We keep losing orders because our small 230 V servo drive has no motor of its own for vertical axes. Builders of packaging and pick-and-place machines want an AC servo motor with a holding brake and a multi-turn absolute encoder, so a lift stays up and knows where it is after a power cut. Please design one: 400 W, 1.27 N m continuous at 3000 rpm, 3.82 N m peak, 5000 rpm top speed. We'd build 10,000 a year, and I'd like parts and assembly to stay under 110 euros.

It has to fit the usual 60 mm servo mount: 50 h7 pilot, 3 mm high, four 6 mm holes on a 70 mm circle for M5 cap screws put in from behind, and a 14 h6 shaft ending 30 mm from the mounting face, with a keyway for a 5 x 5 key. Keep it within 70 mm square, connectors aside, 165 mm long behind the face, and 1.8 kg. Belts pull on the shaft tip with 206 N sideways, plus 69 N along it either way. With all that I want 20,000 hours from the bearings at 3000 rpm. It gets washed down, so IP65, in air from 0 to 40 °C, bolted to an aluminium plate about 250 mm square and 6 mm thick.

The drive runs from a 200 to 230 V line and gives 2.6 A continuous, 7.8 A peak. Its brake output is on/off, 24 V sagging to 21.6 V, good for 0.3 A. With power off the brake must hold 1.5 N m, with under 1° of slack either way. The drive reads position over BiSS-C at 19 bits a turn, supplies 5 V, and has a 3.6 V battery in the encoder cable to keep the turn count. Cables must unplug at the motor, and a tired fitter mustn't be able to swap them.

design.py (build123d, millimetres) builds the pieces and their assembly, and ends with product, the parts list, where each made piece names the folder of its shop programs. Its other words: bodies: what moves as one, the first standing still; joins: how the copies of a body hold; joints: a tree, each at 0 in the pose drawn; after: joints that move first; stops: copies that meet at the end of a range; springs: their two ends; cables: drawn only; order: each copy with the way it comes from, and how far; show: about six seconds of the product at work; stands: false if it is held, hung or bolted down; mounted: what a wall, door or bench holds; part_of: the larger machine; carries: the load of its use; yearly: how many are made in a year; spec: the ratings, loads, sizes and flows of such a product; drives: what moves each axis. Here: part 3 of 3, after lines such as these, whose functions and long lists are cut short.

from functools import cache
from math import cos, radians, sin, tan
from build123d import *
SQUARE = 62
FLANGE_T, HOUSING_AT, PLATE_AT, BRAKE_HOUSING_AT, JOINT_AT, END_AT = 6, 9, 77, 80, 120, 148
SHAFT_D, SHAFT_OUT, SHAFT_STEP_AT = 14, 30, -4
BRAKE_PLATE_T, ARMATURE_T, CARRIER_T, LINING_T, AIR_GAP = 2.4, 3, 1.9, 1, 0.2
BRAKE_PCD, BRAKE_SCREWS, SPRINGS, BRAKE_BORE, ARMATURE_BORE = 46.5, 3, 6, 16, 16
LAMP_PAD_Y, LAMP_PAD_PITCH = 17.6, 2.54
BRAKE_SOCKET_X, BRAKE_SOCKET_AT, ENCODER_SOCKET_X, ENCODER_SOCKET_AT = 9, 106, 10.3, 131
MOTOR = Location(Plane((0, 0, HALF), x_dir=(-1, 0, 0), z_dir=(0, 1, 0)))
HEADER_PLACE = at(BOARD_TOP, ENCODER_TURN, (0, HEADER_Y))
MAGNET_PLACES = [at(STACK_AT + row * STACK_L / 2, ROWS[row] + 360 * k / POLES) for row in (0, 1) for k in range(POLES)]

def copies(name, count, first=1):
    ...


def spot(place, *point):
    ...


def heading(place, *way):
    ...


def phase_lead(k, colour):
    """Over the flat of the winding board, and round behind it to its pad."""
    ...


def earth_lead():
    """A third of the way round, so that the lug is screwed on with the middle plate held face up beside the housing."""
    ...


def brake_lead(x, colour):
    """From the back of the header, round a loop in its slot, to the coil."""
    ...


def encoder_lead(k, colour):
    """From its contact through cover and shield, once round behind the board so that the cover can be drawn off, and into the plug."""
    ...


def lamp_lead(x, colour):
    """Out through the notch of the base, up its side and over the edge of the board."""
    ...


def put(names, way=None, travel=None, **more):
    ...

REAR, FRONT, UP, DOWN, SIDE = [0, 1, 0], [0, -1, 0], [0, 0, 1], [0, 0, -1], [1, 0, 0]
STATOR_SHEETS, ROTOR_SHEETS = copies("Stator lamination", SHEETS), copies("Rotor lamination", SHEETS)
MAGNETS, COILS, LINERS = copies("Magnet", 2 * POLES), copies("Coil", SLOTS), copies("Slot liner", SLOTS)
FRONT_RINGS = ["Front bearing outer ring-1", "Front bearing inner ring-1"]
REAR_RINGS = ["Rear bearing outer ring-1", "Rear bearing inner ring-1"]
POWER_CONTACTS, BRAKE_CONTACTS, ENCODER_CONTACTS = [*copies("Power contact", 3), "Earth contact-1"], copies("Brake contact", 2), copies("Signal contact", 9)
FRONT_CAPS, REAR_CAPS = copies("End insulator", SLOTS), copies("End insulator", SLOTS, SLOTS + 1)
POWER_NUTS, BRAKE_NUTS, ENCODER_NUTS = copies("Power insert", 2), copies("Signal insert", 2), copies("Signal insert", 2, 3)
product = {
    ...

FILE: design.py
    # Rails, all from the servo drive in its cabinet, which has the fuses and the overload trip and does the stopping
    # (safe torque off, then the brake relay):
    #   3 x 200 to 230 V, 2.6 A rated, 7.8 A peak: power contacts 1 to 3, 20 AWG leads, winding board, twelve coils in star
    #   earth: the long contact, 20 AWG lead, ring lug and serrated washer on a bright seat of the middle plate, under a screw of its own;
    #   from there by the spring pin and the unpainted, clamped joint faces to the stator housing and the other housings
    #   24 V, 0.27 A from the brake relay: two brake contacts, header in the magnet body, brake coil
    #   5 V, 70 mA, and 3.6 V from the battery in the cable: nine encoder contacts (5 V, 0 V, clock pair, data pair, battery pair, shield),
    #   28 AWG leads, plug and header, encoder board; the board feeds the lamp by two leads.
    #   With the 5 V off, the battery feeds only the turn counter and its two latches
    "cables": [
        *[phase_lead(k, f"{colour} plastic") for k, colour in enumerate(("red", "white", "black"))],
        earth_lead(),
        *[brake_lead(BRAKE_SOCKET_X + x, "yellow plastic") for x in (-0.6, 0.6)],
        *[encoder_lead(k, f"{colour} plastic") for k, colour in enumerate(("red", "black", "blue", "white", "green", "yellow", "orange", "brown", "grey"))],
        lamp_lead(-LAMP_PAD_PITCH / 2, "black plastic"), lamp_lead(LAMP_PAD_PITCH / 2, "red plastic"),
    ],
    "order": [
        # Insulators, liners and coils go on while the chain of teeth lies opened out; it is drawn shut
        {"group": "stator", "steps": [
            put(STATOR_SHEETS[0]), *[put(name, REAR, 3) for name in STATOR_SHEETS[1:]], put(FRONT_CAPS, FRONT, 6), put(REAR_CAPS, REAR, 6),
            put(LINERS[::2], in_place="wound"), put(LINERS[1::2], in_place="wound"), put(COILS, in_place="wound"), put("Winding board-1", REAR, 6)]},
        {"group": "power socket", "steps": [put("Power socket-1"), put(POWER_NUTS, UP, 6), put(POWER_CONTACTS, DOWN, 16)]},
        {"group": "plate", "steps": [put("Middle plate-1"), put("Earth lug-1", FRONT, 6), put("Earth washer-1", FRONT, 6), put("Earth screw-1", FRONT, 10),
                                     put("O-ring-2", FRONT, 6), put("O-ring-3", REAR, 6)]},
        # The power socket comes with its leads, which go down through the window and are soldered through the open rear end.
        # The middle plate hangs on the earth lead, and shuts that end before the shaft is in its way
        {"group": "stator housing", "steps": [
            put("Stator housing-1"), put("@stator", FRONT, 70), put("Front potting-1", in_place="poured"), put("Rear potting-1", in_place="poured"),
            put("Spring pin-1", REAR, 8), put("Power gasket-1", UP, 5), put("@power socket", UP, 8), put(copies("Socket screw", 2), UP, 18),
            put("@plate", REAR, 10)]},
        {"group": "flange", "steps": [put("Front flange-1"), put("Lip seal-1", REAR, 22), put("Wave washer-1", REAR, 16), put("O-ring-1", REAR, 10)]},
        # The motor is built up on its shaft. Once the flange is on, the shaft stands on its output end in the nest, 27 clear of the pilot:
        # that end is the anvil for brake hub and rear bearing, and their press force passes neither the front bearing nor the seal
        put("Shaft-1"), put("Balance ring-1", REAR, 118), *[put(name, REAR, 115) for name in ROTOR_SHEETS],
        put("Balance ring-2", REAR, 70), *[put(name, heading(place, 1, 0, 0), 6) for name, place in zip(MAGNETS, MAGNET_PLACES)],
        put("Magnet band-1", in_place="wound"), put(FRONT_RINGS, FRONT, 50), put("@flange", FRONT, 50),
        # The stator comes down on guide posts, so that the magnets can't pull it against the rotor
        put("@stator housing", REAR, 125), put(copies("Flange screw", 4), FRONT, 16),
        put("Brake hub-1", REAR, 52),
        {"group": "disc", "steps": [put("Brake disc-1"), put("Lining-1", FRONT, 4), put("Lining-2", REAR, 4)]},
        {"group": "coil", "steps": [put("Bobbin-1"), put("Brake coil-1", in_place="wound")]},
        # A square mandrel centres and clocks the disc while the plate is screwed down
        {"group": "brake", "steps": [
            put("Brake body-1"), put("Spring pin-2", REAR, 8), put("@coil", FRONT, 22), put("Brake header-1", REAR, 14), put("Brake potting-1", in_place="poured"),
            put(copies("Brake spring", SPRINGS), FRONT, 15), put("Armature-1", FRONT, 8), put(copies("Spacer", BRAKE_SCREWS), FRONT, 10), put("@disc", FRONT, 10),
            put("Brake plate-1", FRONT, 8), put(copies("Brake plate screw", BRAKE_SCREWS), FRONT, 20)]},
        {"group": "brake socket", "steps": [put("Brake socket-1"), put(BRAKE_NUTS, UP, 8), put(BRAKE_CONTACTS, DOWN, 18)]},
        {"group": "brake housing", "steps": [
            put("Brake housing-1"), put(REAR_RINGS, FRONT, 46), put("@brake", FRONT, 42), put(copies("Brake screw", BRAKE_SCREWS), REAR, 20),
            put("Signal gasket-1", UP, 5), put("@brake socket", UP, 14), put(copies("Socket screw", 2, 3), UP, 18)]},
        # With the brake released through its socket and the shaft held by its keyway in the nest, a sleeve through the rear wall presses the inner ring home
        put("@brake housing", REAR, 54), put(copies("Tie screw", 4), REAR, 55),
        {"group": "base", "steps": [put("Encoder base-1"), put("Lamp-1", FRONT, 10)]}, put("@base", REAR, 10),
        # The disc's track is centred on the hub's bore to 0.005 under a camera before the glue sets; the shim is gauged from the base's rim
        {"group": "code wheel", "steps": [put("Encoder hub-1"), put("Code disc-1", REAR, 5), put("Turn magnet-1", REAR, 5), put("Hub shim-1", FRONT, 8)]},
        put("@code wheel", REAR, 12), put("Hub screw-1", REAR, 14),
        {"group": "board", "steps": [put("Encoder board-1"), put("Photo sensor-1", FRONT, 4),
                                     put([*copies("Turn latch", 2), "Turn counter-1"], FRONT, 4), put("Header-1", REAR, 4)]},
        put("@board", REAR, 6), put(copies("Board screw", 2), REAR, 20), put("Cover gasket-1", REAR, 24),
        # The encoder socket comes with its leads and plug, which goes endwise through the window; their loop reaches the header with the cover held off
        {"group": "encoder socket", "steps": [put("Encoder socket-1"), put(ENCODER_NUTS, UP, 8), put(ENCODER_CONTACTS, DOWN, 15)]},
        {"group": "cover", "steps": [
            put("Encoder cover-1"), put("Shield-1", FRONT, 28), put("Signal gasket-2", UP, 5), put("@encoder socket", UP, 8), put(copies("Socket screw", 2, 5), UP, 18)]},
        put("Encoder plug-1", heading(HEADER_PLACE, 0, 1, 0), 6), put("@cover", REAR, 26), put(copies("Cover screw", 4), REAR, 35),
        put(["Power cap-1", *copies("Signal cap", 2)], UP, 10), put("Rating label-1", SIDE, 4), put("Inspection sticker-1", SIDE, 4),
    ],
    "show": [
        {"move": {"brake": AIR_GAP}, "seconds": 0.4}, {"move": {"shaft": 90}, "seconds": 0.7}, {"move": {"shaft": 180}, "seconds": 0.7},
        {"move": {"shaft": 900}, "seconds": 2}, {"move": {"shaft": 0}, "seconds": 2}, {"move": {"brake": 0}, "seconds": 0.4},
    ],
    "stands": False,
    "mounted": ["Front flange-1"],
    "carries": [{"on": ["Shaft-1"], "newtons": 206}],
    "spec": {  # the IP number holds with the caps on, or the cables' plugs screwed down
        "grams": 1800, "size": [SQUARE, END_AT + SHAFT_OUT, None], "volts": 230, "watts": 400, "ip": 65, "mates": [["Front flange-1", "PCD 70"]],
        "loads": [{"on": "Shaft-1", "newtons": 69, "way": REAR, "at": spot(MOTOR, 0, 0, -SHAFT_OUT)}, {"joint": "shaft", "newton_metres": 3.82}],
    },
}
